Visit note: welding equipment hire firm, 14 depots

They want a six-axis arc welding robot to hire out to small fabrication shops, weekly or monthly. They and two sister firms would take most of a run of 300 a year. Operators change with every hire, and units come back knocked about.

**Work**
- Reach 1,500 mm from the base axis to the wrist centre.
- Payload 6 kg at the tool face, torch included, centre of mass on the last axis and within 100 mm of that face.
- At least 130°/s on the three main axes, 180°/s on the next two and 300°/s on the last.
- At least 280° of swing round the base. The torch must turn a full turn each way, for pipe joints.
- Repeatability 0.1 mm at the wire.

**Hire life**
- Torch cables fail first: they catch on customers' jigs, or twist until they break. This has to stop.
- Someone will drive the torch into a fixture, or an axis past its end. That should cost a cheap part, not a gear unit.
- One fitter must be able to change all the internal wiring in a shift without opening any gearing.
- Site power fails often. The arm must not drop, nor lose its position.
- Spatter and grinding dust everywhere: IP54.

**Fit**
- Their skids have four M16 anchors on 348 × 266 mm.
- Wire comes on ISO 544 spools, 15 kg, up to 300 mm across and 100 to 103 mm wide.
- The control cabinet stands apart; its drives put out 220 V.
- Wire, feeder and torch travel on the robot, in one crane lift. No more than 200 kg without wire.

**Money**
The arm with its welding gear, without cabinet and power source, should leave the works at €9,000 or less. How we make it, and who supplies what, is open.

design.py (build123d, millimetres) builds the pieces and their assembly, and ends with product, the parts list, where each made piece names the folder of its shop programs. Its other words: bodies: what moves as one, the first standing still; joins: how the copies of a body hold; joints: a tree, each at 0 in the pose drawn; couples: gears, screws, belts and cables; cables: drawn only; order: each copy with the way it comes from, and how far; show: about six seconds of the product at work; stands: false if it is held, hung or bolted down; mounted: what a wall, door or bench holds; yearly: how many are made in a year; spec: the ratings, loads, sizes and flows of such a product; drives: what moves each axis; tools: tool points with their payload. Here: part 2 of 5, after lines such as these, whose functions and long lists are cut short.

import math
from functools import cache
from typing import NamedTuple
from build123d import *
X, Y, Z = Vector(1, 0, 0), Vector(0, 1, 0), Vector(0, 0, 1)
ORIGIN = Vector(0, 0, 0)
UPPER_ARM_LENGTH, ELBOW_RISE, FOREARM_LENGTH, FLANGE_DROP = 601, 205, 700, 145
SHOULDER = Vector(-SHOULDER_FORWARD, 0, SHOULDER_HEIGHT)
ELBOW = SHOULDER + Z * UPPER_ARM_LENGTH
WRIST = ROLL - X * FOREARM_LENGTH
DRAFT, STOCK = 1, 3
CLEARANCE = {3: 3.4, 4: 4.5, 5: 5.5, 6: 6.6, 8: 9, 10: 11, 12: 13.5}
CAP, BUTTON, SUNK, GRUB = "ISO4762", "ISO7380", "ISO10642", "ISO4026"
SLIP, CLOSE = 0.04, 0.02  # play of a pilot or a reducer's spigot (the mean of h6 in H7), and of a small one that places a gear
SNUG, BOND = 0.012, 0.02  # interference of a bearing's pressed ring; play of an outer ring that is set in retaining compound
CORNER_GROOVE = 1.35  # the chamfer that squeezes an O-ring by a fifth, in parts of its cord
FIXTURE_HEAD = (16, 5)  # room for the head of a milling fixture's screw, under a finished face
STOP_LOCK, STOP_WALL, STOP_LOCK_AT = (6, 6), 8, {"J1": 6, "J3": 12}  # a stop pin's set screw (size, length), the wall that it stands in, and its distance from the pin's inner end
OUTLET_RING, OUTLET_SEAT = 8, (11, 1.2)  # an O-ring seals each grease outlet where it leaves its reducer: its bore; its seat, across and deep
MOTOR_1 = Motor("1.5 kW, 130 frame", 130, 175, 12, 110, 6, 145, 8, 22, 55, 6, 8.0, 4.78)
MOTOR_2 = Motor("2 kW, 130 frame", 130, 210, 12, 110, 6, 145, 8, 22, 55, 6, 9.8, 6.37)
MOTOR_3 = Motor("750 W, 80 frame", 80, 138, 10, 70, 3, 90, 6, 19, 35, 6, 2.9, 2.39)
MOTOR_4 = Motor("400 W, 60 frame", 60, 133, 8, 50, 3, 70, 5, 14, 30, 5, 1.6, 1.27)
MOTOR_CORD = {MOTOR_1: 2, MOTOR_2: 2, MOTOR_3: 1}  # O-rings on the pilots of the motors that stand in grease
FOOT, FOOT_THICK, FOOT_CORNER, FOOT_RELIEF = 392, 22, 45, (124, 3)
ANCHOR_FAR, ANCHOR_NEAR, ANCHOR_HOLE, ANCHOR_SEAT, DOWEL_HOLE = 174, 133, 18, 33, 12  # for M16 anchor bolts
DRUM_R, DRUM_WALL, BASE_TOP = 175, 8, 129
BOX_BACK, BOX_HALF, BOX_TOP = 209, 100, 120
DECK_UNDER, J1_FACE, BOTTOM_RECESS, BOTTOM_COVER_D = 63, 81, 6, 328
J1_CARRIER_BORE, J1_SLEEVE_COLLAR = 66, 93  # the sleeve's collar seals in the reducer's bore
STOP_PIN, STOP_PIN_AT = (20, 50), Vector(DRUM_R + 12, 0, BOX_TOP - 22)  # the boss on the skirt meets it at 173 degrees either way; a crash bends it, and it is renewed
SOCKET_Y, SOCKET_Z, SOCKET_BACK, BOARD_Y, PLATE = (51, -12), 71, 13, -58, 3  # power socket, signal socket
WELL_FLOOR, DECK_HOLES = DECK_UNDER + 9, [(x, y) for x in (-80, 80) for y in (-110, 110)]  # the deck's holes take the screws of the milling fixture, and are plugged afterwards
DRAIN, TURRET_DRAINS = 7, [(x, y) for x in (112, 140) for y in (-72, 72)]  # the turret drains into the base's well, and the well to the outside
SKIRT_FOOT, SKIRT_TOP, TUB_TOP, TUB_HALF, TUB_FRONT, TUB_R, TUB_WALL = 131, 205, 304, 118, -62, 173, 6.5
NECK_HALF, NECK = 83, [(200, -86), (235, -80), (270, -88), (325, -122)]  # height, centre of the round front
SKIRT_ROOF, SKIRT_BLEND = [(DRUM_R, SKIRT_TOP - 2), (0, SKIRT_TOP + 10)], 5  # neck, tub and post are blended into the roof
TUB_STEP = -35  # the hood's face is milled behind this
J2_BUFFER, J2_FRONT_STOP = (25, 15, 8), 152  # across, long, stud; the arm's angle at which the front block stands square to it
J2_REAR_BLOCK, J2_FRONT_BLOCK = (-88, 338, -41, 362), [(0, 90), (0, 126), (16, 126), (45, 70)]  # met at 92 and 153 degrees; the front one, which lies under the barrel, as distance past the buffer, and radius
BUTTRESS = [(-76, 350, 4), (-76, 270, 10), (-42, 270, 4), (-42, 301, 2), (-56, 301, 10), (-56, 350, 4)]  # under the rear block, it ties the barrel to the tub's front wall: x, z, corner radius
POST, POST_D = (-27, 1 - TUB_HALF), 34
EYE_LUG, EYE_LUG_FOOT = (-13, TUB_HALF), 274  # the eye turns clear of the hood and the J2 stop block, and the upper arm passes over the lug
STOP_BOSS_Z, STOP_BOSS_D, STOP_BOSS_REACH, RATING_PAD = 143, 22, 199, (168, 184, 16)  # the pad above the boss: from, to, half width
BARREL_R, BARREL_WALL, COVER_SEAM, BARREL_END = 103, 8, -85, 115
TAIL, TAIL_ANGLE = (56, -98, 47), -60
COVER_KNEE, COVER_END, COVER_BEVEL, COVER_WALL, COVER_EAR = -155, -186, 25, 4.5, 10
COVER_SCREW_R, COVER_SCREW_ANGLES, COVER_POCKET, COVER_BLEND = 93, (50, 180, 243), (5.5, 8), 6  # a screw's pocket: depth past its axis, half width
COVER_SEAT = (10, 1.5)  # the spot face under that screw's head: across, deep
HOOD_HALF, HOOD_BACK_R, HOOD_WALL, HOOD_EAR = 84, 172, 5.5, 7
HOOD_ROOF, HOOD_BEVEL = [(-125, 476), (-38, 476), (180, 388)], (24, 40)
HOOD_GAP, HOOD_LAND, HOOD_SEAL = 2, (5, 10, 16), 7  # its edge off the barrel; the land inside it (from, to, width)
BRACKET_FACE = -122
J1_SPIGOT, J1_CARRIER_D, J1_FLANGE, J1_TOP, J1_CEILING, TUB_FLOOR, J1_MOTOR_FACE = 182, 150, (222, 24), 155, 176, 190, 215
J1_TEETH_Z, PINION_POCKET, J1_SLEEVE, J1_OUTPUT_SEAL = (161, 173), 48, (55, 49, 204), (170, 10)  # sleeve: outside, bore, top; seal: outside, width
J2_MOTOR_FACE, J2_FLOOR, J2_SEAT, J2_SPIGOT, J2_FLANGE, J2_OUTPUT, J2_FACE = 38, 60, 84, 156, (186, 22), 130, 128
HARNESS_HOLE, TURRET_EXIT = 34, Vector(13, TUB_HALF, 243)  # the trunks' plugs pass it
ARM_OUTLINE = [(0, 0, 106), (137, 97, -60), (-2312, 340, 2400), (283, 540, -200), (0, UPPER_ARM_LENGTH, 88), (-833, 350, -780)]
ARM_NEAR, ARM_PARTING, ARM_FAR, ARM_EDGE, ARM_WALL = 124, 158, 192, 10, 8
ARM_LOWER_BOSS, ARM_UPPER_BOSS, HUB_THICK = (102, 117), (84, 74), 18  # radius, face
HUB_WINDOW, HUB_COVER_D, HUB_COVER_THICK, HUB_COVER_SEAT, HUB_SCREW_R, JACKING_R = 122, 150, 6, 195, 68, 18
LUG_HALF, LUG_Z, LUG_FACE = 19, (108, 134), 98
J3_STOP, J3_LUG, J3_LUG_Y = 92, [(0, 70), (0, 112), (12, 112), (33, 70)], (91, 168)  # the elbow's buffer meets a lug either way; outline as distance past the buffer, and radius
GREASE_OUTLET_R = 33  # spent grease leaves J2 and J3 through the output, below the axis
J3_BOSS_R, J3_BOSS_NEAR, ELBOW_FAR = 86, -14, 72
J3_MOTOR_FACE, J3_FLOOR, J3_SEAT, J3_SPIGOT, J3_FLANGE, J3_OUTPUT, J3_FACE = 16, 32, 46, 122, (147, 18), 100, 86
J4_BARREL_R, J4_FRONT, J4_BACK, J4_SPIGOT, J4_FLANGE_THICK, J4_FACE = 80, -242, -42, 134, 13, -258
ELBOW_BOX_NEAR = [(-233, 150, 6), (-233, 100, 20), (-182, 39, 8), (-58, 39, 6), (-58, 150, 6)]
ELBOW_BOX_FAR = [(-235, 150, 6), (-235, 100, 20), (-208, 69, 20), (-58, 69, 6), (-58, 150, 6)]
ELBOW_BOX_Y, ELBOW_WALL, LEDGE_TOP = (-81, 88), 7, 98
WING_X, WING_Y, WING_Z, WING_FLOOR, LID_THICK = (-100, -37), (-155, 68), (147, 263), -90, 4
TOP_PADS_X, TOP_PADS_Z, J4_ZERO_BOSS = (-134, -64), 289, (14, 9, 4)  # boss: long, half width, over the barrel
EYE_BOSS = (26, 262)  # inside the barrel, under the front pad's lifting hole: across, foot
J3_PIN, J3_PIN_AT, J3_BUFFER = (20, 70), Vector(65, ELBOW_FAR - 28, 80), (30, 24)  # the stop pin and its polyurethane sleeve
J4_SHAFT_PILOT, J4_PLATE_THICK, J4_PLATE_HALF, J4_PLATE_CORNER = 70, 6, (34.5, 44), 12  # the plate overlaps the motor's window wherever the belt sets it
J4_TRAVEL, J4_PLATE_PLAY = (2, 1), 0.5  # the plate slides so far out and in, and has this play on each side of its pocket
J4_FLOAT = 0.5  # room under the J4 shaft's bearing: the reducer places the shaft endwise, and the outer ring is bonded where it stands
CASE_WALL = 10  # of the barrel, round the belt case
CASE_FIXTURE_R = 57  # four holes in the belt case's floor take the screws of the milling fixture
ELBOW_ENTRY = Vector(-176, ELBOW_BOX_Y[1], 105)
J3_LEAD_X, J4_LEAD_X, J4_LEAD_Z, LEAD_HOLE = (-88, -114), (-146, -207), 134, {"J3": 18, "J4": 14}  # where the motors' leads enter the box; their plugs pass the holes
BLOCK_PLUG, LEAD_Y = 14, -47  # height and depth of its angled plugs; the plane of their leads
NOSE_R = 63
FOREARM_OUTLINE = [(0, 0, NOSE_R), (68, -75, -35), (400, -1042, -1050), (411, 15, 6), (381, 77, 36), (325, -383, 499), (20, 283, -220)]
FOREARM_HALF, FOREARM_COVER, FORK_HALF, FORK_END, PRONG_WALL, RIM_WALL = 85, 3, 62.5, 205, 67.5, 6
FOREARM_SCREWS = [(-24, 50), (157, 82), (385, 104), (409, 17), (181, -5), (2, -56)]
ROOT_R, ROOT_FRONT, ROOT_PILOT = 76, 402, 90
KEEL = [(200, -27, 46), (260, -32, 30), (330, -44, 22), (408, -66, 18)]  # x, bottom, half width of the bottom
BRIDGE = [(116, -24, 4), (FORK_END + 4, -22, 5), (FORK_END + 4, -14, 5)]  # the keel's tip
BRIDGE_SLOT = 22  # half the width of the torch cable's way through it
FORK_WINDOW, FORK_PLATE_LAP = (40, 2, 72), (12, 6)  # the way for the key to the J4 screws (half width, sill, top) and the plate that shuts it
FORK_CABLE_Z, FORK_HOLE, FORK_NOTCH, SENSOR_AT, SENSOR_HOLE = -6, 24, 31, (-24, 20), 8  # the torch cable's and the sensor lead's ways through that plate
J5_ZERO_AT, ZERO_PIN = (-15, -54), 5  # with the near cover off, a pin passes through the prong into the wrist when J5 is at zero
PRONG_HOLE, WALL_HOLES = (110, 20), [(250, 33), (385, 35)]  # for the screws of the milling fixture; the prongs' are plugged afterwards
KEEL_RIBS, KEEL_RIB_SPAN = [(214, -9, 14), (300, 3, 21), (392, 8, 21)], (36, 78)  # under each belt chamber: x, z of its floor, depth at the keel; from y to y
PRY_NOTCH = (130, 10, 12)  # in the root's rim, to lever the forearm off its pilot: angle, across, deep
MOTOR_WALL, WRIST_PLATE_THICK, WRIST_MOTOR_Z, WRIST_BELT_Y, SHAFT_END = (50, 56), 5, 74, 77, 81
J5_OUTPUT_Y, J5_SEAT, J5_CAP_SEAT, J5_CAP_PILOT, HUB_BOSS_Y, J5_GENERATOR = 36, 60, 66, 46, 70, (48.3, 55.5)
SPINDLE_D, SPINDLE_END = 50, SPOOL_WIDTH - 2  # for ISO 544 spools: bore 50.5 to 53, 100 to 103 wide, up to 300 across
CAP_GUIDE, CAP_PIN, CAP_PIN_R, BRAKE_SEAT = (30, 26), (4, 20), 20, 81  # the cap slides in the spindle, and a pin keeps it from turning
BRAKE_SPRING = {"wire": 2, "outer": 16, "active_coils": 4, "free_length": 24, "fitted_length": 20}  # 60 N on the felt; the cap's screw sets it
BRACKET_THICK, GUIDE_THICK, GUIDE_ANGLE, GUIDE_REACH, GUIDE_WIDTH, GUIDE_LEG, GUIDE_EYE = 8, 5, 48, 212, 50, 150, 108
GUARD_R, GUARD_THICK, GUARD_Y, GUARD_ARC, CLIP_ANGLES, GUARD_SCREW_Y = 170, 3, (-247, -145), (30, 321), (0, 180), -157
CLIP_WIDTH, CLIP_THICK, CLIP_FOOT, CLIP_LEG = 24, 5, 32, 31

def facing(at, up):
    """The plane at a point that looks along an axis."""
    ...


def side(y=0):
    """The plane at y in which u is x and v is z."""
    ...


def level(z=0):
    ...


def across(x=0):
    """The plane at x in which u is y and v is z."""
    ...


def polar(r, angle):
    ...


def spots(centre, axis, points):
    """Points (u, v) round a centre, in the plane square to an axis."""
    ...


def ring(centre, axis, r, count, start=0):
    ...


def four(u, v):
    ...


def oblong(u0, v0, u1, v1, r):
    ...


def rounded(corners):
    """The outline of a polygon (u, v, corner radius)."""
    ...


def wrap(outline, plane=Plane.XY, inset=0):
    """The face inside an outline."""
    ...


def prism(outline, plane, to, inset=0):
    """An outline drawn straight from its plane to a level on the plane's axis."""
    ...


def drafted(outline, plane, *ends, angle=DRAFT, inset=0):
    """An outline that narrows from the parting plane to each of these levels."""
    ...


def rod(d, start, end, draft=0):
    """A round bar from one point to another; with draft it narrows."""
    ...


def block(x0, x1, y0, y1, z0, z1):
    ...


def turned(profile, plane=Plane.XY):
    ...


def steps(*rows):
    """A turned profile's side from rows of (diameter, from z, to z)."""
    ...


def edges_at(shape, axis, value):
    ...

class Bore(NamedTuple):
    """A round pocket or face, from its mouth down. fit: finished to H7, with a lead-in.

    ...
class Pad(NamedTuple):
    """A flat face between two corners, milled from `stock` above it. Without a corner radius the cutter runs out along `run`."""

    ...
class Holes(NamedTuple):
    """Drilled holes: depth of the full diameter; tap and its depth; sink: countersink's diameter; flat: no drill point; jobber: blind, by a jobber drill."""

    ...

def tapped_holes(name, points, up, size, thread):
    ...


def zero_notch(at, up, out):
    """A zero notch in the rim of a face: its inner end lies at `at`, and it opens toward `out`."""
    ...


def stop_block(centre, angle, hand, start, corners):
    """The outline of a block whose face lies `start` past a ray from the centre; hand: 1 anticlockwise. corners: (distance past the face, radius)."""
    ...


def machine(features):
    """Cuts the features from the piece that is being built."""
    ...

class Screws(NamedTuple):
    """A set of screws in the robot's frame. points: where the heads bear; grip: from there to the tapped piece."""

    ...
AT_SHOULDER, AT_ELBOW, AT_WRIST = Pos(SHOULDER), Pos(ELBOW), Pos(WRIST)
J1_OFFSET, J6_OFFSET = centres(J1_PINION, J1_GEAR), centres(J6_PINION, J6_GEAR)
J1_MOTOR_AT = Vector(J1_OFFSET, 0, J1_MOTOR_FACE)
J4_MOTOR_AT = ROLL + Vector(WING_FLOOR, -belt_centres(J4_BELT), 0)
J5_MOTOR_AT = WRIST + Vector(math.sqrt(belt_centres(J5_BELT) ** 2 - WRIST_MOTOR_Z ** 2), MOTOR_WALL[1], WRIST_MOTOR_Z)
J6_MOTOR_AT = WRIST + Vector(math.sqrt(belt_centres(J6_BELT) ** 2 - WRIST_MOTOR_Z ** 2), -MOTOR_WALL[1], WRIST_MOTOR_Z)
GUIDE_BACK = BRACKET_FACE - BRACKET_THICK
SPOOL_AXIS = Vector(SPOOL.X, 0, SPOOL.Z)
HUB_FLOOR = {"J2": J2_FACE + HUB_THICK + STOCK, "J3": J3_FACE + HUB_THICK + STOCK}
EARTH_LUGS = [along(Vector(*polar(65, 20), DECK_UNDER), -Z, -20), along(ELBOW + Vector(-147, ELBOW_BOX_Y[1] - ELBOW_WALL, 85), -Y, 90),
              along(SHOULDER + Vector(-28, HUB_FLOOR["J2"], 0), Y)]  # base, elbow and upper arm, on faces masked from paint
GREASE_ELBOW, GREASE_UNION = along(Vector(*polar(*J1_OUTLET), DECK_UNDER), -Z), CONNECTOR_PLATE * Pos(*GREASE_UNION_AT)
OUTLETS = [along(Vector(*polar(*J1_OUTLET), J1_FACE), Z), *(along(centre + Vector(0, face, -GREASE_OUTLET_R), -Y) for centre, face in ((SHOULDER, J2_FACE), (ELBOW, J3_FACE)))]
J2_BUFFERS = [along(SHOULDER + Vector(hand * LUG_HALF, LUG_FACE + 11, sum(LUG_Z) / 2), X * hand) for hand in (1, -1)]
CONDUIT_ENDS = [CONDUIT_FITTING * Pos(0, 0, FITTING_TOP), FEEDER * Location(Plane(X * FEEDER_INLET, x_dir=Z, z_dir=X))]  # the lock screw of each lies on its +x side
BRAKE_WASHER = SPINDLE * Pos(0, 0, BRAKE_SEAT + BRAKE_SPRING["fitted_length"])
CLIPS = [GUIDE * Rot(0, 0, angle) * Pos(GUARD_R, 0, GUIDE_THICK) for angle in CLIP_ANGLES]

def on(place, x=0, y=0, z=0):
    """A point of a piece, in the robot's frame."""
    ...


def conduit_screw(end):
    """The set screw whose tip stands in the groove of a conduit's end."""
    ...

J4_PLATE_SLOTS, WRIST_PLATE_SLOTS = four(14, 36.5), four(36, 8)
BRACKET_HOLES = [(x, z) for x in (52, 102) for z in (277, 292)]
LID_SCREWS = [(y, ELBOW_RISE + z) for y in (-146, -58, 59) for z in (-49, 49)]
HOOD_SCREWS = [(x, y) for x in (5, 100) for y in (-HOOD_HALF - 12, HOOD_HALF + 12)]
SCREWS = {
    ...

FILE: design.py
    "Inlet lock screw": conduit_screw(CONDUIT_ENDS[1]),
    "Bracket screw": Screws(6, 20, -Y, spots(Y * GUIDE_BACK, Y, BRACKET_HOLES), BRACKET_THICK),
    "Spindle screw": Screws(8, 30, Y, ring(SPOOL_AXIS + Y * BRACKET_FACE, Y, 17, 3, GUIDE_ANGLE), BRACKET_THICK + GUIDE_THICK),
    "Spool cap screw": Screws(8, 45, -Y, [on(BRAKE_WASHER, z=1.6)], BRAKE_SEAT + BRAKE_SPRING["fitted_length"] + 1.6 - SPINDLE_END + CAP_GUIDE[1]),
}
for end, clip in zip(("Upper", "Lower"), CLIPS):
    SCREWS[f"{end} clip screw"] = Screws(4, 10, -Y, [on(clip, -23, v, CLIP_THICK) for v in (-6, 6)], CLIP_THICK, BUTTON)
    SCREWS[f"{end} guard screw"] = Screws(4, 8, -Plane(clip).x_dir, [on(clip, -GUARD_THICK - 0.04, 0, GUIDE_BACK - GUIDE_THICK - GUARD_SCREW_Y)], GUARD_THICK + 0.04, BUTTON)


# ---------------------------------------------------------------- castings: each is its outside less its core, then machined


def cast(outside, core, features):
    with BuildPart() as casting:
        add(outside)
        add(core, mode=Mode.SUBTRACT)
        machine(features)
    return casting.part


@cache
def base_outside():
    half, inner = FOOT / 2, DRUM_R - DRUM_WALL
    with BuildPart() as base:
        add(drafted(oblong(-half, -half, half, half, FOOT_CORNER), level(-STOCK), FOOT_THICK))
        fillet(edges_at(base, Z, FOOT_THICK), 4)
        add(rod(2 * DRUM_R + 3, Z * 10, Z * (BASE_TOP + STOCK), DRAFT))
        fillet(edges_at(base, Z, FOOT_THICK).filter_by(lambda e: abs((e @ 0.3 - Z * FOOT_THICK).length - DRUM_R) < 3), 6)
        box = drafted(oblong(120, -BOX_HALF - 2, BOX_BACK + STOCK + 2, BOX_HALF + 2, 8), level(-STOCK), BOX_TOP)
        add(box.fillet(3, edges_at(box, Z, BOX_TOP)))
        well = rod(2 * inner + 2, Z * (BASE_TOP + STOCK), Z * (WELL_FLOOR), 1.5) & drafted(oblong(-200, -200, 120, 200, 5), level(BASE_TOP + STOCK), WELL_FLOOR, angle=1.5)
        add(well.fillet(10, well.edges().filter_by(lambda e: e.center().X > 100 and e.bounding_box().size.Z > 20)), mode=Mode.SUBTRACT)
        add(rod(J1_CARRIER_D + 22, Z * DECK_UNDER, Z * (J1_FACE + 4), 3))  # pedestal of the reducer
        fillet(edges_at(base, Z, WELL_FLOOR), 4)
    return base.part


@cache
def base_core():
    with BuildPart() as core:
        add(rod(2 * (DRUM_R - DRUM_WALL), Z * 20, Z * DECK_UNDER))
        fillet(core.edges().filter_by(GeomType.CIRCLE), 6)
        add(rod(146, Z * DECK_UNDER, Z * (DECK_UNDER - STOCK)), mode=Mode.SUBTRACT)
        add(rod(294, Z * -STOCK, Z * 22))
        add(rod(294, Z * -STOCK, Z * -35, 3))
        box = oblong(128, -BOX_HALF + 8, BOX_BACK - 15, BOX_HALF - 8, 6)
        add([prism(box, level(26), BOX_TOP - 10), prism(box, level(BOX_TOP - 10), BASE_TOP - DRUM_WALL) & rod(2 * (DRUM_R - DRUM_WALL - 2), ORIGIN, Z * BASE_TOP)])
        add(prism(oblong(-84, SOCKET_Z - 38, 84, SOCKET_Z + 38, 6), across(BOX_BACK - 25), BOX_BACK + 10))
        add(rod(STOP_PIN[0] + 2 * STOP_WALL, STOP_PIN_AT - Z * 5, STOP_PIN_AT + Z * 20), mode=Mode.SUBTRACT)
        add(drafted(oblong(BOX_BACK + STOCK, -92, BOX_BACK + 40, 92, 6), level(-STOCK), BOX_TOP - 8, angle=0.8) + block(BOX_BACK + STOCK, BOX_BACK + 20, -80, 80, -STOCK, BOX_TOP - 10))
    return core.part


def base_features():
    half, s = FOOT / 2 + 20, SCREWS
    return [
        Pad("underside", (-half, -half, 0), (half, half, 0), -Z, STOCK + 3, run=Y),
        Pad("relief", (-FOOT_RELIEF[0] / 2, -half, FOOT_RELIEF[1]), (FOOT_RELIEF[0] / 2, half, FOOT_RELIEF[1]), -Z, FOOT_RELIEF[1], run=Y),
        Bore("cover recess", ORIGIN, -Z, BOTTOM_COVER_D + 2, BOTTOM_RECESS, 290),
        Bore("screw face", Z * (DECK_UNDER - STOCK - 1), -Z, 150, STOCK + 1),
        Holes("anchor holes", spots(ORIGIN, Z, four(ANCHOR_FAR, ANCHOR_NEAR)), -Z, ANCHOR_HOLE, FOOT_THICK + 2),
        Holes("locating holes", spots(ORIGIN, Z, four(ANCHOR_NEAR, ANCHOR_FAR)), -Z, DOWEL_HOLE, FOOT_THICK + 1),
        s["J1 carrier screw"].clear(), s["J1 sleeve screw"].tapped(), s["Bottom cover screw"].tapped(), s["Base earth screw"].tapped(),
        tapped_holes("grease outlet", [GREASE_ELBOW.position], -Z, 8, 10)._replace(depth=J1_FACE + 5 - DECK_UNDER),
        Pad("rim", (-180, -180, BASE_TOP), (180, 180, BASE_TOP), Z, STOCK + 1),
        Bore("reducer seat", Z * (J1_FACE + 4), Z, J1_CARRIER_D, 4, fit=True),
        Bore("sleeve way", Z * J1_FACE, Z, J1_CARRIER_BORE + 3, J1_FACE + 1 - DECK_UNDER),
        Bore("O-ring's seat", OUTLETS[0].position, Z, *OUTLET_SEAT),
        zero_notch(Vector(0, DRUM_R - 4, BASE_TOP), Z, Y),
        Holes("anchor seats", spots(Z * FOOT_THICK, Z, four(ANCHOR_FAR, ANCHOR_NEAR)), Z, ANCHOR_SEAT, 2, flat=True),
        Holes("stop pin's hole", [Vector(STOP_PIN_AT.X, 0, BOX_TOP)], Z, STOP_PIN[0], BOX_TOP - STOP_PIN_AT.Z, flat=True, ream=True),
        Pad("plate face", (BOX_BACK, -BOX_HALF - 8, -8), (BOX_BACK, BOX_HALF + 8, BOX_TOP + 5), X, STOCK + 3, run=Y),
        s["Connector plate screw"].tapped(), s["Stop pin screw"]._replace(grip=STOP_LOCK[1] - STOP_WALL).tapped(through=STOP_WALL),
    ]


def base_jig_holes():
    return [SCREWS["Deck plug"].tapped(through=WELL_FLOOR - DECK_UNDER), Holes("the well's drain", [Vector(0, DRUM_R + 1, WELL_FLOOR + DRAIN / 2 + 0.5)], Y, DRAIN, DRUM_WALL + 5)]


def make_base():
    return cast(base_outside(), base_core(), [*base_jig_holes(), *base_features()])


def shoulder_outline(at=ORIGIN):
    """The barrel with the tail that holds the J2 motor's plugs."""
    return [(at.X + u, at.Z + v, r) for u, v, r in ((0, 0, BARREL_R), (-52, -137, -42), TAIL)]


def neck(inset, bottom=None):
    half = NECK_HALF - inset
    rows = [(bottom or NECK[0][0], NECK[0][1]), *NECK[1:]]
    return Solid.make_loft([wrap([(x, 0, half), (TUB_FRONT + 30, 0, half)], level(z)).outer_wire() for z, x in rows]) & block(-300, TUB_FRONT + 20, -half - 1, half + 1, 0, 400)


def on_skirt(edge):
    """Whether an edge lies on the skirt's roof, inside its rounded rim."""
    (_, rim), (_, peak) = SKIRT_ROOF
    points = [edge @ t for t in (0, 0.3, 0.5, 1)]
    radii = [math.hypot(p.X, p.Y) for p in points]
    return radii[2] < DRUM_R - 8 and all(abs(p.Z - peak + (peak - rim) * r / DRUM_R) < 0.02 for p, r in zip(points, radii))


@cache
def turret_outside():
    with BuildPart() as turret:
        add(turned([(0, SKIRT_FOOT - 8), (DRUM_R, SKIRT_FOOT - 8), *SKIRT_ROOF]))
        fillet(edges_at(turret, Z, SKIRT_TOP - 2), 7)
        tub = rounded([(TUB_FRONT - 2, 180, 4), (190, 180, 4), (190, TUB_TOP + STOCK + 2, 4), (TUB_STEP + 2, TUB_TOP + STOCK + 2, 4), (TUB_STEP - 3, TUB_TOP - 0.5, 4), (TUB_FRONT - 2, TUB_TOP - 0.5, 4)])
        add(drafted(tub, side(), -TUB_HALF, TUB_HALF) & rod(2 * TUB_R, Z * 170, Z * 320))
        add(neck(0) - block(TUB_FRONT - 12, 0, -100, 100, TUB_TOP - 2, 400))
        add(drafted(shoulder_outline(SHOULDER), side(), COVER_SEAM - STOCK, HOOD_HALF + 2))
        add(rod(2 * BARREL_R + 0.6, SHOULDER, SHOULDER + Y * (BARREL_END + STOCK), DRAFT))
        add(rod(POST_D, (*POST, 190), (*POST, TUB_TOP + 12)) & drafted(tub, side(), -150))
        add(rod(POST_D, (*EYE_LUG, 190), (*EYE_LUG, TUB_TOP + 12)) & drafted(tub, side(), 150) & drafted(oblong(-50, EYE_LUG_FOOT - 2, 30, 330, 4), side(), 150))
        fillet(turret.edges().filter_by(on_skirt), SKIRT_BLEND)
        add(drafted(oblong(38, 264, 114, TUB_TOP + 1, 8), side(-TUB_HALF + 12), BRACKET_FACE - STOCK, angle=3))
        boss = rod(STOP_BOSS_D, (8 - DRUM_R, 0, STOP_BOSS_Z), (-STOP_BOSS_REACH, 0, STOP_BOSS_Z))
        add(boss.fillet(5, edges_at(boss, X, -STOP_BOSS_REACH)))
        add(drafted(oblong(-DRUM_R - 1.5, RATING_PAD[0], 5 - DRUM_R, RATING_PAD[1], 1), side(), -RATING_PAD[2], RATING_PAD[2], angle=2))
        add(drafted(oblong(*J2_REAR_BLOCK, 5), side(HOOD_HALF + 2), BARREL_END, angle=2))
        add(drafted(rounded(BUTTRESS), side(NECK_HALF - 1), BARREL_END - 2) - block(TUB_FRONT - 12, 0, 0, HOOD_HALF + 2, TUB_TOP - 2, 400))
        add(drafted(stop_block(Vector(SHOULDER.X, SHOULDER.Z), 90 + J2_FRONT_STOP, 1, LUG_HALF + J2_BUFFER[1], J2_FRONT_BLOCK), side(), BARREL_END))
    return turret.part


def turret_prints():
    return [drafted(oblong(-190, 85, 190, SKIRT_FOOT - STOCK, 5), side(), -190, 190, angle=0.8),
            drafted(oblong(-100, TUB_TOP - 6, 185, 372, 5), side(), -HOOD_HALF - 3, HOOD_HALF + 3, angle=0.8),
            drafted(shoulder_outline(SHOULDER), side(COVER_SEAM - STOCK), COVER_SEAM - 45, angle=3, inset=BARREL_WALL),
            rod(J2_FLANGE[0] - 4, SHOULDER + Y * (BARREL_END + STOCK), SHOULDER + Y * (BARREL_END + 40), 3)]


@cache
def turret_core():
    under, top, near, far = turret_prints()
    barrel = rod(2 * BARREL_R - 4, SHOULDER + Y * (J2_MOTOR_FACE - STOCK), SHOULDER + Y * 130)
    with BuildPart() as skirt:
        add(rod(2 * (DRUM_R - 7), Z * 120, Z * (TUB_FLOOR - 8)))
        add([rod(232, Z * (SKIRT_FOOT - STOCK - 2), Z * 200), rod(64, (J1_OFFSET, 0, 148), (J1_OFFSET, 0, 200))], mode=Mode.SUBTRACT)
        add([rod(J1_SPIGOT - 2 * STOCK, Z * 120, Z * 156), rod(150, Z * 150, Z * (J1_CEILING - STOCK)), rod(50, Z * 160, Z * 210), under])
        add([rod(2 * (DRUM_R - 7), Z * 180, Z * (SKIRT_TOP - 9)) & block(-200, 200, a, b, 0, 300) for a, b in ((-200, -TUB_HALF - 1), (TUB_HALF + 1, 200))])
    with BuildPart() as tub:
        add(block(TUB_FRONT + TUB_WALL, 200, TUB_WALL - TUB_HALF, TUB_HALF - TUB_WALL, TUB_FLOOR, TUB_TOP - 8))
        add(block(TUB_FRONT + TUB_WALL, 200, -78, 78, TUB_FLOOR, TUB_TOP + 8))
        add(rod(2 * (TUB_R - TUB_WALL), ORIGIN, Z * 400), mode=Mode.INTERSECT)
        add(neck(TUB_WALL, TUB_FLOOR))
        add([barrel, rod(96, Z * 180, Z * 200), prism(oblong(32, -64, J1_OFFSET + 64, 64, 22), level(180), J1_MOTOR_FACE + STOCK)], mode=Mode.SUBTRACT)
        add(rod(PINION_POCKET - 2 * STOCK, (J1_OFFSET, 0, J1_CEILING + STOCK), J1_MOTOR_AT + Z * (STOCK + 1)))
        add([rod(POST_D, (*POST, 260), (*POST, 320)), rod(POST_D, (*EYE_LUG, EYE_LUG_FOOT - 6), (*EYE_LUG, 320)), block(40, 112, -130, 14 - TUB_HALF, 266, 320)], mode=Mode.SUBTRACT)
        add([block(TUB_FRONT - 16, TUB_FRONT + TUB_WALL, y, y + 20, TUB_TOP - 8, 330) for y in (-HOOD_HALF - 2, HOOD_HALF - 18)], mode=Mode.SUBTRACT)  # the walls that the hood's seal bears on
    with BuildPart() as motor_room:
        add(prism(shoulder_outline(SHOULDER), side(COVER_SEAM - STOCK), J2_MOTOR_FACE - STOCK, BARREL_WALL + 1))
        add([rod(18, p + Y * 5, p + Y * 32) for p in SCREWS["Shoulder cover screw"].points], mode=Mode.SUBTRACT)
        add([near, far])
        add(turned([(0, 0), *steps((54, 0, J2_FLOOR + STOCK), (J2_SPIGOT - 6, J2_FLOOR + STOCK, J2_SEAT + STOCK), (J2_FLANGE[0] - 4, J2_SEAT + STOCK, BARREL_END + STOCK)), (0, BARREL_END + STOCK)], facing(SHOULDER, Y)))
    return skirt.part + tub.part + motor_room.part + (top - turret_outside())

def turret_features():
    s = SCREWS
    return [
        Bore("reducer face", Z * (SKIRT_FOOT - 5.6), -Z, 236, 5.6, J1_SPIGOT - 8),
        Bore("skirt's rim", Z * (SKIRT_FOOT - 5.6), -Z, 2 * DRUM_R + 2, 5.6, 2 * DRUM_R - 15),
        Bore("reducer spigot", Z * SKIRT_FOOT, -Z, J1_SPIGOT + CLOSE, J1_TOP + 3 - SKIRT_FOOT, J1_SPIGOT - 8, True, 1),  # so large a bore scatters more; the reducer stays within 0.03 of centre
        Bore("gear chamber", Z * (J1_TOP + 3), -Z, 156, J1_CEILING - J1_TOP - 3, 148, floor=48),
        Bore("bearing seat", Z * J1_CEILING, -Z, 90 + BOND, 10, 48, True),
        Bore("bearing relief", Z * (J1_CEILING + 10), -Z, 83, 1, 48),
        Bore("seal seat", Z * (J1_CEILING + 11), -Z, 72, 8, 48, True),
        Bore("sleeve way", Z * (J1_CEILING + 19), -Z, J1_SLEEVE[0] + 3, 7, 48),
        s["J1 case screw"].tapped(), zero_notch(Vector(0, DRUM_R - 3.5, SKIRT_FOOT), -Z, Y),
        Pad("hood face", (TUB_STEP - 5, -150, TUB_TOP), (180, 150, TUB_TOP), Z, STOCK + 3, run=Y),
        Pad("J1 motor face", (22, -68, J1_MOTOR_FACE), (160, 68, J1_MOTOR_FACE), Z, STOCK + 1, 30),
        Bore("J1 motor pilot", J1_MOTOR_AT, Z, MOTOR_1.pilot, 7, fit=True, lead=CORNER_GROOVE * MOTOR_CORD[MOTOR_1]),
        Bore("pinion pocket", J1_MOTOR_AT - Z * 7, Z, PINION_POCKET, J1_MOTOR_FACE - 7 - 154),
        s["J1 motor screw"].tapped(), s["Hood screw"].tapped(through=8), s["J1 grease plug"].tapped(through=TUB_FLOOR - J1_CEILING),
        tapped_holes("lifting eye holes", spots(Z * TUB_TOP, Z, [POST, EYE_LUG]), Z, 12, 22),
        Holes("plug seats", [point + Z * 8 for point in s["J2 grease plug"].points], Z, 12, 8, flat=True),
        s["J2 grease plug"].tapped()._replace(depth=48),
        Bore("barrel end", SHOULDER + Y * (BARREL_END + STOCK + 1), Y, 2 * BARREL_R + 4, STOCK + 1, J2_FLANGE[0] - 6),
        Bore("flange room", SHOULDER + Y * BARREL_END, Y, J2_FLANGE[0] + 2, BARREL_END - J2_SEAT, J2_FLANGE[0] - 6, floor=J2_SPIGOT - 8),
        Bore("J2 reducer spigot", SHOULDER + Y * J2_SEAT, Y, J2_SPIGOT, J2_SEAT - J2_FLOOR, J2_SPIGOT - 8, True, 1, 52),
        Bore("grease chamber", SHOULDER + Y * J2_FLOOR, Y, 116, 11, 52),
        s["J2 case screw"].tapped(), zero_notch(SHOULDER + Vector(4.5 - BARREL_R, BARREL_END, 0), Y, -X),
        Bore("harness hole", TURRET_EXIT + Y, Y, HARNESS_HOLE, TUB_WALL + 3), s["Turret gland screw"].tapped(through=TUB_WALL),
        Pad("cover face", (-282, COVER_SEAM, 248), (TUB_FRONT - 3, COVER_SEAM, 510), -Y, STOCK + 1, 12),
        Bore("J2 motor face", SHOULDER + Y * (J2_MOTOR_FACE - STOCK - 1), -Y, 166, STOCK + 1, 53),
        Bore("J2 motor pilot", SHOULDER + Y * J2_MOTOR_FACE, -Y, MOTOR_2.pilot, 6.5, 52, True, CORNER_GROOVE * MOTOR_CORD[MOTOR_2]),
        Pad("bracket face", (26, BRACKET_FACE, 252), (126, BRACKET_FACE, 318), -Y, STOCK + 1, 12),
        s["J2 motor screw"].tapped(), s["Shoulder cover screw"].tapped(), s["Bracket screw"].tapped(),
    ]


def turret_drains():
    """They also take the screws of the milling fixture."""
    return Holes("drain holes", spots(Z * TUB_FLOOR, Z, TURRET_DRAINS), Z, DRAIN, 10)


def make_turret():
    return cast(turret_outside(), turret_core(), [turret_drains(), *turret_features()])


def shoulder_cover_body(wall):
    """The cover about the J2 axis, or the room in it."""
    seam, knee = COVER_SEAM + STOCK, COVER_KNEE + wall / 3
    inset = 1.4 + wall
    sides = drafted(shoulder_outline(), side(seam), knee, inset=inset)
    inset += (seam - knee) * math.tan(math.radians(DRAFT))
    return sides + drafted(shoulder_outline(), side(knee), COVER_END + wall, angle=math.degrees(math.atan2(COVER_BEVEL, COVER_KNEE - COVER_END)), inset=inset)


def screw_pockets(wall, floor):
    deep, half = COVER_POCKET
    pocket = oblong(COVER_SCREW_R - deep - wall, -half - wall, COVER_SCREW_R + 30, half + wall, 3 + wall)
    return [drafted(pocket, side(floor), COVER_END - 1, angle=-DRAFT).rotate(Axis.Y, -angle) for angle in COVER_SCREW_ANGLES]


@cache
def shoulder_cover_outside():
    with BuildPart() as cover:
        add(shoulder_cover_body(0))
        fillet(edges_at(cover, Y, COVER_KNEE) + edges_at(cover, Y, COVER_END), COVER_BLEND)
        add(screw_pockets(0, COVER_SEAM - COVER_EAR - COVER_SEAT[1]), mode=Mode.SUBTRACT)
    return cover.part


@cache
def shoulder_cover_core():
    with BuildPart() as core:
        add(shoulder_cover_body(COVER_WALL))
        add(screw_pockets(4, COVER_SEAM + STOCK + 1), mode=Mode.SUBTRACT)
        add(drafted(shoulder_outline(), side(COVER_SEAM + STOCK), COVER_SEAM + 35, angle=3, inset=1.4 + COVER_WALL))
    return core.part


def shoulder_cover_features():
    screws = SCREWS["Shoulder cover screw"]
    return [Pad("rim", (-110, COVER_SEAM, -152), (110, COVER_SEAM, 110), Y, STOCK + 3), screws.clear(AT_SHOULDER, back=True),
            Holes("screw seats", *screws.seen(AT_SHOULDER, -COVER_SEAT[1]), *COVER_SEAT, flat=True)]


def make_shoulder_cover():
    return cast(shoulder_cover_outside(), shoulder_cover_core(), shoulder_cover_features())


def hood_body(wall):
    """The hood over the J1 motor, or the room in it: a thin bevelled roof on drafted walls with a round back."""
    foot, (wide, deep), sections = TUB_TOP - STOCK, HOOD_BEVEL, []
    for x, top in HOOD_ROOF:
        top, half = top - 0.75 * wall, HOOD_HALF - wall
        eaves = half - (top - deep - foot) * math.tan(math.radians(DRAFT))
        right = [(half, foot), (eaves, top - deep + wall), (eaves - wide + 0.6 * wall, top)]
        sections.append(Wire.make_polygon([(x, y, z) for y, z in right] + [(x, -y, z) for y, z in right[::-1]]))
    return Solid.make_loft(sections, ruled=True) & rod(2 * (HOOD_BACK_R - wall), Z * foot, Z * 490, DRAFT)


def off_barrel(gap):
    """All that lies within a gap of the J2 barrel and the upright back of its tail."""
    return drafted([(SHOULDER.X, z, BARREL_R) for z in (SHOULDER.Z, SKIRT_TOP)], side(), -100, 100, inset=-gap)


@cache
def hood_outside():
    with BuildPart() as hood:
        add(hood_body(0))
        fillet(hood.edges().filter_by(lambda e: min(v.Z for v in e.vertices()) > 340 and max(v.X for v in e.vertices()) > -100 and min(v.X for v in e.vertices()) < 0 and abs(e.center().Y) > 40), 8)
        for x, y in HOOD_SCREWS:
            add(drafted([(x, y, 9), (x, math.copysign(HOOD_HALF - 12, y), 12)], level(TUB_TOP - STOCK), TUB_TOP + HOOD_EAR, angle=3))
    return hood.part


@cache
def hood_core():
    with BuildPart() as core:
        add(hood_body(HOOD_WALL))
        add(off_barrel(HOOD_LAND[1]) - off_barrel(HOOD_LAND[0]) - hood_body(HOOD_LAND[2]), mode=Mode.SUBTRACT)
        add(hood_outside() & off_barrel(HOOD_GAP))
        add(drafted(oblong(HOOD_ROOF[0][0], HOOD_WALL - HOOD_HALF, 146, HOOD_HALF - HOOD_WALL, 8), level(TUB_TOP - STOCK), TUB_TOP - 35, angle=3))
    return core.part


def hood_features():
    return [Pad("rim", (-75, -112, TUB_TOP), (180, 112, TUB_TOP), -Z, STOCK + 3), SCREWS["Hood screw"].clear(back=True)]


def make_motor_hood():
    return cast(hood_outside(), hood_core(), hood_features())


def make_hood_seal():
    """A foam strip on the hood's land, from rim to rim over the barrel, which squeezes it by 2 of its 7."""
    with BuildPart() as strip:
        add(hood_body(HOOD_WALL + 0.5) & off_barrel(HOOD_LAND[0]))
        add([hood_body(HOOD_LAND[2] - 0.5), off_barrel(HOOD_LAND[0] - HOOD_SEAL)], mode=Mode.SUBTRACT)
        split(bisect_by=level(TUB_TOP - 2))
    return strip.part


@cache
def upper_arm_outside():
    top = Z * UPPER_ARM_LENGTH
    with BuildPart() as arm:
        add(drafted(ARM_OUTLINE, side(ARM_PARTING), ARM_NEAR, ARM_FAR, angle=2))
        fillet(edges_at(arm, Y, ARM_NEAR) + edges_at(arm, Y, ARM_FAR), ARM_EDGE)
        for centre, (r, face) in ((ORIGIN, ARM_LOWER_BOSS), (top, ARM_UPPER_BOSS)):
            add(rod(2 * r + 2, centre + Y * (ARM_NEAR + ARM_EDGE), centre + Y * (face - STOCK), 1.5))
            add(rod(HUB_COVER_D + 2, centre + Y * (ARM_FAR - 5), centre + Y * (HUB_COVER_SEAT + STOCK), 5))
        add(drafted(oblong(-LUG_HALF - 3, LUG_Z[0], LUG_HALF + 3, LUG_Z[1], 4), side(ARM_NEAR + 2), LUG_FACE, angle=1.5))
        pin = math.degrees(math.atan2(J3_PIN_AT.Z, J3_PIN_AT.X))
        add([drafted(stop_block(Vector(0, UPPER_ARM_LENGTH), pin + hand * J3_STOP, hand, J3_BUFFER[0] / 2 - 1, J3_LUG), side(ARM_PARTING), *J3_LUG_Y, angle=1.2) for hand in (1, -1)])
    return arm.part


@cache
def upper_arm_core():
    top = Z * UPPER_ARM_LENGTH
    with BuildPart() as core:
        add(prism(ARM_OUTLINE, side(ARM_NEAR + ARM_WALL), ARM_FAR - ARM_WALL, ARM_WALL + 0.5))
        fillet(edges_at(core, Y, ARM_NEAR + ARM_WALL) + edges_at(core, Y, ARM_FAR - ARM_WALL), 5)
        add(rod(150, Y * ARM_NEAR, Y * HUB_FLOOR["J2"]), mode=Mode.SUBTRACT)
        add([rod(18, p - Y * 25, p) for p in SCREWS["Lower hub screw"].seen(AT_SHOULDER, 0)[0] + SCREWS["Upper hub screw"].seen(AT_SHOULDER, 0)[0]], mode=Mode.SUBTRACT)
        add(rod(144, top + Y * HUB_FLOOR["J3"], top + Y * (ARM_PARTING - 5)))
        for centre in (ORIGIN, top):
            add(rod(HUB_WINDOW, centre + Y * ARM_PARTING, centre + Y * (HUB_COVER_SEAT + STOCK)))
            add(rod(HUB_WINDOW, centre + Y * (HUB_COVER_SEAT + STOCK), centre + Y * (HUB_COVER_SEAT + 40), 3))
    return core.part


def upper_arm_jig_holes():
    """Two M8 holes in each hub push the arm off the reducer's pilot. They also take the screws of the milling fixture, whose heads lie below the finished seat."""
    holes = []
    for height, (_, face), seat in ((0, ARM_LOWER_BOSS, J2_FACE), (UPPER_ARM_LENGTH, ARM_UPPER_BOSS, J3_FACE)):
        mouths, deep = ring(Vector(0, face - STOCK, height), Y, JACKING_R, 2, 90), seat - face + STOCK + FIXTURE_HEAD[1]
        holes += [Holes("counterbores", mouths, -Y, FIXTURE_HEAD[0], deep, jobber=True), tapped_holes("jacking holes", [p + Y * deep for p in mouths], -Y, 8, HUB_THICK + STOCK)]
    return holes


def upper_arm_features():
    s, top, features = SCREWS, Z * UPPER_ARM_LENGTH, []
    for centre, (r, face), pilot, seat, joint, hub in ((ORIGIN, ARM_LOWER_BOSS, J2_OUTPUT, J2_FACE, "J2", "Lower"), (top, ARM_UPPER_BOSS, J3_OUTPUT, J3_FACE, "J3", "Upper")):
        features += [
            Bore(f"{joint} boss", centre + Y * (face - STOCK - 3), -Y, 2 * r + 4, STOCK + 3),
            Bore(f"{joint} reducer pilot", centre + Y * face, -Y, pilot, seat - face, fit=True, lead=1),
            Bore(f"{joint} O-ring's seat", centre + Vector(0, seat, -GREASE_OUTLET_R), -Y, *OUTLET_SEAT),
            s[f"{joint} output screw"].clear(AT_SHOULDER, back=True),
            Bore(f"{joint} cover face", centre + Y * (HUB_COVER_SEAT + STOCK + 1), Y, HUB_COVER_D + 8, STOCK + 1, HUB_WINDOW - 4),
            s[f"{joint} output screw"].recess(AT_SHOULDER, STOCK + 1),
            s[f"{hub} hub screw"].tapped(AT_SHOULDER), s[f"{joint} drain plug"].tapped(AT_SHOULDER, 8)._replace(depth=HUB_THICK + STOCK + 1),
        ]
    features += [s["Arm earth screw"].tapped(AT_SHOULDER), zero_notch(Vector(4.5 - BARREL_R, ARM_LOWER_BOSS[1], 0), -Y, -X), zero_notch(top + Vector(0, ARM_UPPER_BOSS[1], 6 - J3_BOSS_R), -Y, -Z)]
    for hand, place in zip((1, -1), J2_BUFFERS):
        features += [Holes("buffer seat", [on(place, z=4) - SHOULDER], X * hand, J2_BUFFER[0] + 1, 4, flat=True), tapped_holes("buffer hole", [on(place) - SHOULDER], X * hand, J2_BUFFER[2], 13)]
    return features


def make_upper_arm():
    return cast(upper_arm_outside(), upper_arm_core(), [*upper_arm_jig_holes(), *upper_arm_features()])


WEB = [(0, 0, J3_BOSS_R), (J3_BOSS_R - 6, LEDGE_TOP - 8, 6), (-178, 82, 12)]


def j4_barrel(d, start, end):
    return rod(d, (start, 0, ELBOW_RISE), (end, 0, ELBOW_RISE))


@cache
def elbow_outside():
    near, far = ELBOW_BOX_Y
    with BuildPart() as elbow:
        add(j4_barrel(2 * J4_BARREL_R, J4_FRONT - 6, 0) & drafted(oblong(J4_FRONT - STOCK - 1.5, 100, J4_BACK, 310, 4), side(), -90, 90))
        wing = drafted(oblong(WING_X[0], WING_Z[0], WING_X[1] + STOCK + 3, WING_Z[1], 6), side(), *WING_Y)
        add(wing.fillet(2.5, edges_at(wing, Y, WING_Y[0])))
        for x in TOP_PADS_X:
            add(Solid.extrude(Face(Wire.make_ellipse(14, 40, Plane((x, 0, 260)))), Z * 40) & drafted(oblong(x - 30, 240, x + 30, TOP_PADS_Z + STOCK, 4), side(), -50, 50))
        long, half, high = J4_ZERO_BOSS
        add(drafted(oblong(J4_FRONT - STOCK, ELBOW_RISE + J4_BARREL_R - 6, J4_FRONT + long, ELBOW_RISE + J4_BARREL_R + high, 2), side(), -half, half, angle=3))
        for corners, end in ((ELBOW_BOX_NEAR, near), (ELBOW_BOX_FAR, far)):
            box = drafted(rounded(corners), side(), end)
            add(box.fillet(3, edges_at(box, Y, end)))
        add(drafted(WEB, side(), ELBOW_FAR + STOCK, angle=1.3))
        add(drafted(rounded([(-160, 61, 8), (-100, -3, 8), (-68, 61, 8)]), side(ELBOW_FAR + STOCK), 10, angle=2), mode=Mode.SUBTRACT)
        add(rod(2 * J3_BOSS_R - 0.5, ORIGIN, Y * J3_BOSS_NEAR, 3))
        add(drafted([(-59, -54, 5), (-163, 57, 5)], side(), J3_BOSS_NEAR, angle=3))
        add(drafted(oblong(-70, 73, 0, LEDGE_TOP - 2, 4), side(), -24, angle=1.3))
        add(drafted(oblong(-22, 73, J3_BOSS_R, LEDGE_TOP + STOCK, 4), side(), -24, ELBOW_FAR + STOCK, angle=1.3))
    return elbow.part


def elbow_prints():
    return [drafted(oblong(J4_FRONT - 40, ELBOW_RISE - 72, J4_FRONT - STOCK, ELBOW_RISE + 72, 5), side(), -72, 72, angle=0.8),
            drafted(oblong(WING_X[1] + STOCK, WING_Z[0] + 4, 0, WING_Z[1] - 4, 4), side(), WING_Y[0] + 3, WING_Y[1] - 3, angle=0.8),
            drafted(oblong(-174, 58, -79, 108, 10), side(ELBOW_BOX_Y[0]), ELBOW_BOX_Y[0] - 30, angle=3),
            rod(J3_SPIGOT - 6, Y * J3_BOSS_NEAR, Y * (J3_BOSS_NEAR - 25), 3),
            rod(J3_FLANGE[0] - 4, Y * (ELBOW_FAR + STOCK), Y * (ELBOW_FAR + 30), 3)]


@cache
def elbow_core():
    near, far = ELBOW_BOX_Y
    with BuildPart() as box:
        add(prism(oblong(-174, 58, -79, 108, 10), side(near), near + 10))
        add(prism(rounded([(u, v, r + 6) for u, v, r in ELBOW_BOX_NEAR]), side(near + ELBOW_WALL + 1), -ELBOW_WALL, ELBOW_WALL + 1))
        add(prism(rounded([(u, v, r + 6) for u, v, r in ELBOW_BOX_FAR]), side(-ELBOW_WALL - 5), far - ELBOW_WALL, ELBOW_WALL + 1) & block(-228, 0, -50, 100, 0, 200))
        add([j4_barrel(2 * J4_BARREL_R - 8, -260, 0), rod(2 * J3_BOSS_R - 8, Y * J3_BOSS_NEAR, Y * 100)], mode=Mode.SUBTRACT)
    with BuildPart() as core:
        add(prism(oblong(WING_Y[0] + 6, WING_Z[0] + 9, WING_Y[1] - 6, WING_Z[1] - 9, 6), across(WING_FLOOR + STOCK), WING_X[1] + STOCK + 4))
        add(j4_barrel(2 * (J4_BARREL_R - CASE_WALL), WING_FLOOR + STOCK, J4_BACK - CASE_WALL))
        add([rod(13, (WING_X[1] - 20, y, z), (0, y, z)) for y, z in LID_SCREWS], mode=Mode.SUBTRACT)
        add([j4_barrel(J4_SPIGOT - 6, J4_FRONT - 8, J4_FRONT + 40), j4_barrel(2 * (J4_BARREL_R - ELBOW_WALL), J4_FRONT + 40, WING_FLOOR - 15), j4_barrel(76, -120, -60)])
        add(rod(EYE_BOSS[0], (TOP_PADS_X[0], 0, EYE_BOSS[1]), (TOP_PADS_X[0], 0, TOP_PADS_Z)), mode=Mode.SUBTRACT)
        add([box.part, prism(oblong(WING_FLOOR + STOCK, 30, -65, 60, 6), level(125), 180)])  # way of the wrist cables
        add(turned([(0, J3_BOSS_NEAR), *steps((J3_SPIGOT - 6, J3_BOSS_NEAR, J3_MOTOR_FACE - STOCK), (44, J3_MOTOR_FACE - STOCK, J3_FLOOR + STOCK), (J3_SPIGOT - 5, J3_FLOOR + STOCK, J3_SEAT + STOCK), (J3_FLANGE[0] - 4, J3_SEAT + STOCK, ELBOW_FAR + STOCK)), (0, ELBOW_FAR + STOCK)], facing(ORIGIN, Y)))
        add(elbow_prints())
    return core.part


def elbow_features():
    s, axis, motor = SCREWS, Z * ELBOW_RISE, J4_MOTOR_AT - ELBOW
    near, (outward, inward) = ELBOW_BOX_Y[0], J4_TRAVEL
    (wide, high), window = (half + J4_PLATE_PLAY for half in J4_PLATE_HALF), MOTOR_4.frame / 2 + J4_PLATE_PLAY
    return [
        Pad("far face", (-196, ELBOW_FAR, -92), (96, ELBOW_FAR, 68), Y, STOCK + 1, 11),
        Pad("far face of the ledge", (-57, ELBOW_FAR, 44), (96, ELBOW_FAR, 112), Y, STOCK + 1, 11),
        Bore("room for the arm's boss", Y * (ELBOW_BOX_Y[1] + 1), Y, 2 * J3_BOSS_R + 6, ELBOW_BOX_Y[1] + 1 - ELBOW_FAR, J3_FLANGE[0] - 6),
        Bore("flange room", Y * ELBOW_FAR, Y, J3_FLANGE[0] + 2, ELBOW_FAR - J3_SEAT, J3_FLANGE[0] - 6, floor=J3_SPIGOT - 8),
        Bore("J3 reducer spigot", Y * J3_SEAT, Y, J3_SPIGOT, J3_SEAT - J3_FLOOR, J3_SPIGOT - 8, True, 1, 42),
        s["J3 case screw"].tapped(AT_ELBOW), zero_notch(Vector(0, ELBOW_FAR, 6 - J3_BOSS_R), Y, -Z),
        Holes("stop pin's hole", [Vector(J3_PIN_AT.X, ELBOW_FAR, J3_PIN_AT.Z)], Y, J3_PIN[0], ELBOW_FAR - J3_PIN_AT.Y, flat=True, ream=True),
        tapped_holes("hole for the earth screw", [on(EARTH_LUGS[1], z=-ELBOW_WALL) - ELBOW], Y, 5, ELBOW_WALL + 2),
        Bore("harness hole", ELBOW_ENTRY + Y, Y, HARNESS_HOLE, ELBOW_WALL + 2), s["Elbow gland screw"].tapped(AT_ELBOW, ELBOW_WALL),
        Bore("motor recess", Y * (J3_BOSS_NEAR - 1), -Y, J3_SPIGOT, J3_MOTOR_FACE - J3_BOSS_NEAR + 1, J3_SPIGOT - 8, floor=42),
        Bore("J3 motor pilot", Y * J3_MOTOR_FACE, -Y, MOTOR_3.pilot, 4, 42, True, CORNER_GROOVE * MOTOR_CORD[MOTOR_3]),
        s["J3 motor screw"].tapped(AT_ELBOW),
        Pad("cover seat", (-193, near + 1, 30), (-50, near + 1, 125), -Y, 2, 9),
        s["Elbow cover screw"].tapped(AT_ELBOW, ELBOW_WALL),
        Holes("holes for the J4 motor's cables", [Vector(x, near - 1, J4_LEAD_Z) for x in J4_LEAD_X], -Y, LEAD_HOLE["J4"], ELBOW_WALL + 3),
        s["Case plug"]._replace(grip=-1).tapped(AT_ELBOW, 6),
        Bore("reducer face", axis + X * (J4_FRONT - STOCK - 3), -X, 2 * J4_BARREL_R + 12, STOCK + 3, J4_SPIGOT - 8),
        Bore("J4 reducer spigot", axis + X * J4_FRONT, -X, J4_SPIGOT, 41, J4_SPIGOT - 8, True, 1),
        s["J4 flange screw"].tapped(AT_ELBOW), zero_notch(axis + Vector(J4_FRONT, 0, J4_BARREL_R - 2), -X, Z),
        Pad("lid face", (WING_X[1], WING_Y[0] - 5, WING_Z[0] - 5), (WING_X[1], WING_Y[1] + 5, WING_Z[1] + 5), X, STOCK + 4, run=Y),
        Pad("motor plate seat", (WING_FLOOR, motor.Y - wide - outward, motor.Z - high), (WING_FLOOR, motor.Y + wide + inward, motor.Z + high), X, STOCK + 1, J4_PLATE_CORNER),
        Pad("motor window", (WING_X[0] - 1, motor.Y - window - outward, motor.Z - window - 1), (WING_X[0] - 1, motor.Y + window + inward, motor.Z + window + 1), X, WING_FLOOR - WING_X[0] + 1, 6.2),
        Bore("bearing face", axis + X * (WING_FLOOR + STOCK + 1), X, 95, STOCK + 1, 74),
        Bore("bearing seat", axis + X * WING_FLOOR, X, 90 + BOND, 10 + J4_FLOAT, 74, True),
        Bore("shaft way", axis + X * (WING_FLOOR - 10), X, 84, 6, 74),
        s["Lid screw"].tapped(AT_ELBOW), tapped_holes("M5 holes", spots(motor - X * 10, X, J4_PLATE_SLOTS), -X, 5, 12),
        Pad("ledge", (-26, -30, LEDGE_TOP), (94, 80, LEDGE_TOP), Z, STOCK + 1, run=Y),
        Pad("top pads", (-160, -45, TOP_PADS_Z), (-40, 45, TOP_PADS_Z), Z, STOCK + 3),
        s["Shelf screw"].tapped(AT_ELBOW), tapped_holes("lifting eye hole", [Vector(TOP_PADS_X[0], 0, TOP_PADS_Z)], Z, 10, 19),
        s["J3 pin screw"]._replace(grip=STOP_LOCK[1] - STOP_WALL).tapped(AT_ELBOW, STOP_WALL),
        Holes("holes for the J3 motor's cables", [Vector(x, LEAD_Y, 38) for x in J3_LEAD_X], -Z, LEAD_HOLE["J3"], ELBOW_WALL + 4),
        Holes("screw seats", *s["Plug block screw"].seen(AT_ELBOW, -2), 9, 2, flat=True), s["Plug block screw"].clear(AT_ELBOW),
    ]


def elbow_jig_holes():
    """The holes for the milling fixture. The J3 grease holes serve too: the screws' heads lie below the finished motor face."""
    plugs, deep = SCREWS["J3 grease plug"], STOCK + FIXTURE_HEAD[1]
    return [Holes("counterbores", *plugs.seen(AT_ELBOW, -deep - 3), FIXTURE_HEAD[0], deep, jobber=True), plugs._replace(grip=-3).tapped(AT_ELBOW, J3_FLOOR - J3_MOTOR_FACE - 2),
            Holes("fixture holes", ring(Vector(WING_FLOOR + STOCK, 0, ELBOW_RISE), X, CASE_FIXTURE_R, 4, 45), X, CLEARANCE[6], 20)]


def make_elbow_housing():
    return cast(elbow_outside(), elbow_core(), [*elbow_jig_holes(), *elbow_features()])


def keel(wall):
    sections = []
    for x, bottom, half in KEEL:
        top = MOTOR_WALL[1] - wall
        sections.append(wrap(rounded([(-top, 30, 2), (-top, 6, 20), (wall / 2 - half, bottom + wall + half / 15, 7), (0, bottom + wall, 60), (half - wall / 2, bottom + wall + half / 15, 7), (top, 6, 20), (top, 30, 2)]), across(x)).outer_wire())
    return Solid.make_loft(sections)


def keel_rib(x, z, deep, hand):
    root, tip = KEEL_RIB_SPAN
    ends = [(root, 6, deep), (tip, 4, 6)]  # y, half width, depth
    return Solid.make_loft([wrap(oblong(x - half, z - down, x + half, z + half + 2, half - 1), side(hand * y)).outer_wire() for y, half, down in ends], ruled=True)


@cache
def forearm_outside():
    half, root_back = FOREARM_HALF + STOCK, FOREARM_LENGTH + J4_FACE
    with BuildPart() as forearm:
        add(drafted(FOREARM_OUTLINE, side(), -half, half, inset=-1.5))
        add(keel(0) & drafted(oblong(FORK_END - 3, -90, 420, 40, 4), side(), -70, 70))
        add(drafted(BRIDGE, side(), -FORK_HALF - 2, FORK_HALF + 2, angle=1.3))
        add(rod(2 * ROOT_R, X * 380, X * 460) & drafted(oblong(ROOT_FRONT - 2, -100, root_back + STOCK + 1.5, 100, 4), side(), -80, 80))
        add([keel_rib(*rib, hand) for rib in KEEL_RIBS for hand in (1, -1)])
        add(drafted(oblong(-27, 40, 24, 70.5, 3), side(-FORK_HALF), -FOREARM_HALF + 4, angle=2))  # J5 zero pad
    return forearm.part


def forearm_prints():
    return [drafted(oblong(-NOSE_R - 20, -NOSE_R - 20, FORK_END, 125, 5), side(), -FORK_HALF, FORK_HALF, angle=0.8),
            drafted(oblong(FOREARM_LENGTH + J4_FACE + STOCK, -50, 480, 50, 5), side(), -50, 50, angle=0.8),
            *[drafted(FOREARM_OUTLINE, side(hand * (FOREARM_HALF + STOCK)), hand * (FOREARM_HALF + 25), angle=3, inset=3) for hand in (1, -1)]]


@cache
def forearm_core():
    fork, root, *sides = forearm_prints()
    (inner, outer), (half, sill, top) = MOTOR_WALL, FORK_WINDOW
    with BuildPart() as core:
        add(prism(FOREARM_OUTLINE, side(-inner), inner, 3.5))
        add(keel(5))
        add(block(FORK_END + 7, ROOT_FRONT, -60, 60, -80, 130), mode=Mode.INTERSECT)
        add([prism(oblong(-half, sill, half, top, 14), across(FORK_END - 5), FORK_END + 10), rod(ROOT_PILOT - 6, X * 380, X * 450) & block(ROOT_FRONT - 1, 460, -60, 60, -60, 60), root])
        add(rod(FORK_NOTCH, (FORK_END - 5, 0, FORK_CABLE_Z), (FORK_END + 10, 0, FORK_CABLE_Z)))
        bridge = drafted(BRIDGE, side(), -70, 70, angle=1.3) - block(0, FORK_END + 10, -BRIDGE_SLOT, BRIDGE_SLOT, -40, 0)
        add(fork - bridge - rod(94, Y * (J5_SEAT - STOCK), Y * 70))  # less the bridge and the reducer's pad
        add(rod(38, Y * -80, Y * 80))
        for hand, motor, outside in ((-1, J6_MOTOR_AT - WRIST, sides[1]), (1, J5_MOTOR_AT - WRIST, sides[0])):
            with BuildPart(mode=Mode.PRIVATE) as chamber:
                add(prism(FOREARM_OUTLINE, side(hand * PRONG_WALL), hand * (FOREARM_HALF + STOCK), RIM_WALL - 1))
                add(prism(FOREARM_OUTLINE, side(hand * (outer + 2)), hand * (PRONG_WALL + 1), RIM_WALL - 1) & block(FORK_END + 12, 500, -99, 99, 22, 130))
                add([rod(11.5, (x, 0, z), (x, hand * 100, z)) for x, z in FOREARM_SCREWS + [J5_ZERO_AT] * (hand < 0)], mode=Mode.SUBTRACT)
                add(rod(74 if hand < 0 else 88, ORIGIN, Y * hand * (HUB_BOSS_Y + 2 if hand < 0 else PRONG_WALL + 1.5)), mode=Mode.SUBTRACT)
            add([chamber.part, outside, prism(oblong(motor.X - 31, motor.Z - 22, motor.X + 24, motor.Z + 22, 5), side(hand * (inner - 2)), hand * (outer + 4))])
    return core.part


def forearm_features():
    s, features, root_back = SCREWS, [], FOREARM_LENGTH + J4_FACE
    for hand, motor, joint, cover in ((-1, J6_MOTOR_AT - WRIST, "J6", "Near"), (1, J5_MOTOR_AT - WRIST, "J5", "Far")):
        y = hand * MOTOR_WALL[1]
        features += [
            Pad("cover face", (-70, hand * FOREARM_HALF, -70), (425, hand * FOREARM_HALF, 122), Y * hand, STOCK + 1),
            Pad("motor plate seat", (motor.X - 47, y, motor.Z - 23), (motor.X + 47, y, motor.Z + 23), Y * hand, FOREARM_HALF - MOTOR_WALL[1], 18),
            Pad("screw seat", (ROOT_FRONT - 14, hand * 47, -44), (ROOT_FRONT, hand * 47, -18), Y * hand, 30, 6.5),
            Pad("screw seat", (ROOT_FRONT - 14, hand * 25, -66), (ROOT_FRONT, hand * 25, -42), Y * hand, 45, 6.5),
            s[f"{cover} cover screw"].tapped(AT_WRIST), s[f"{joint} plate screw"].tapped(AT_WRIST, MOTOR_WALL[1] - MOTOR_WALL[0]),
        ]
    return features + [
        Bore("bearing boss", Y * -(HUB_BOSS_Y + 3), -Y, 78, 3, 36),
        Bore("bearing seat", Y * -HUB_BOSS_Y, -Y, 65 + BOND, 9, 36, True),
        Holes("zero pin's hole", spots(Y * -FOREARM_HALF, Y, [J5_ZERO_AT]), -Y, ZERO_PIN, FOREARM_HALF - FORK_HALF + 2, ream=True),
        Bore("cap seat", Y * (PRONG_WALL + 2.5), Y, 90, PRONG_WALL + 2.5 - J5_CAP_SEAT, 36),
        Bore("cap pilot", Y * J5_CAP_SEAT, Y, J5_CAP_PILOT - 0.4, 10, 36, True, 1.2),
        Bore("cap pilot, in line with the bearing seat", Y * (J5_CAP_SEAT - 10), -Y, J5_CAP_PILOT, 11, J5_CAP_PILOT - 0.4, True, 0),
        s["J5 cap screw"].clear(AT_WRIST, HUB_BOSS_Y - J5_CAP_SEAT),
        Pad("reducer pad", (48, J5_SEAT - 26, -60), (48, J5_SEAT, 60), -X, 112, 10.5),
        Bore("root face", X * (root_back + STOCK + 3), X, 2 * ROOT_R + 6, STOCK + 3, ROOT_PILOT - 8),
        Bore("root pilot", X * root_back, X, ROOT_PILOT, 5, ROOT_PILOT - 8, True),
        Bore("pry notch", Vector(root_back, *polar(ROOT_R - 1, PRY_NOTCH[0])), X, *PRY_NOTCH[1:]),
        s["J4 output screw"].clear(AT_WRIST, back=True), zero_notch(Vector(root_back, 0, ROOT_R - 4), X, Z),
    ]

def forearm_jig_holes():
    """The holes for the milling fixture, and those deep in the fork, beyond the mill's reach."""
    return [*(SCREWS[f"{prong} prong plug"].tapped(AT_WRIST, PRONG_WALL - FORK_HALF) for prong in ("Near", "Far")),
            *(Holes("fixture holes", spots(Y * hand * (MOTOR_WALL[1] + 2), Y, WALL_HOLES), Y * hand, CLEARANCE[6], 10) for hand in (1, -1)), SCREWS["Fork plate screw"].tapped(AT_WRIST, 8)]


def make_forearm():
    return cast(forearm_outside(), forearm_core(), [*forearm_features(), *forearm_jig_holes()])
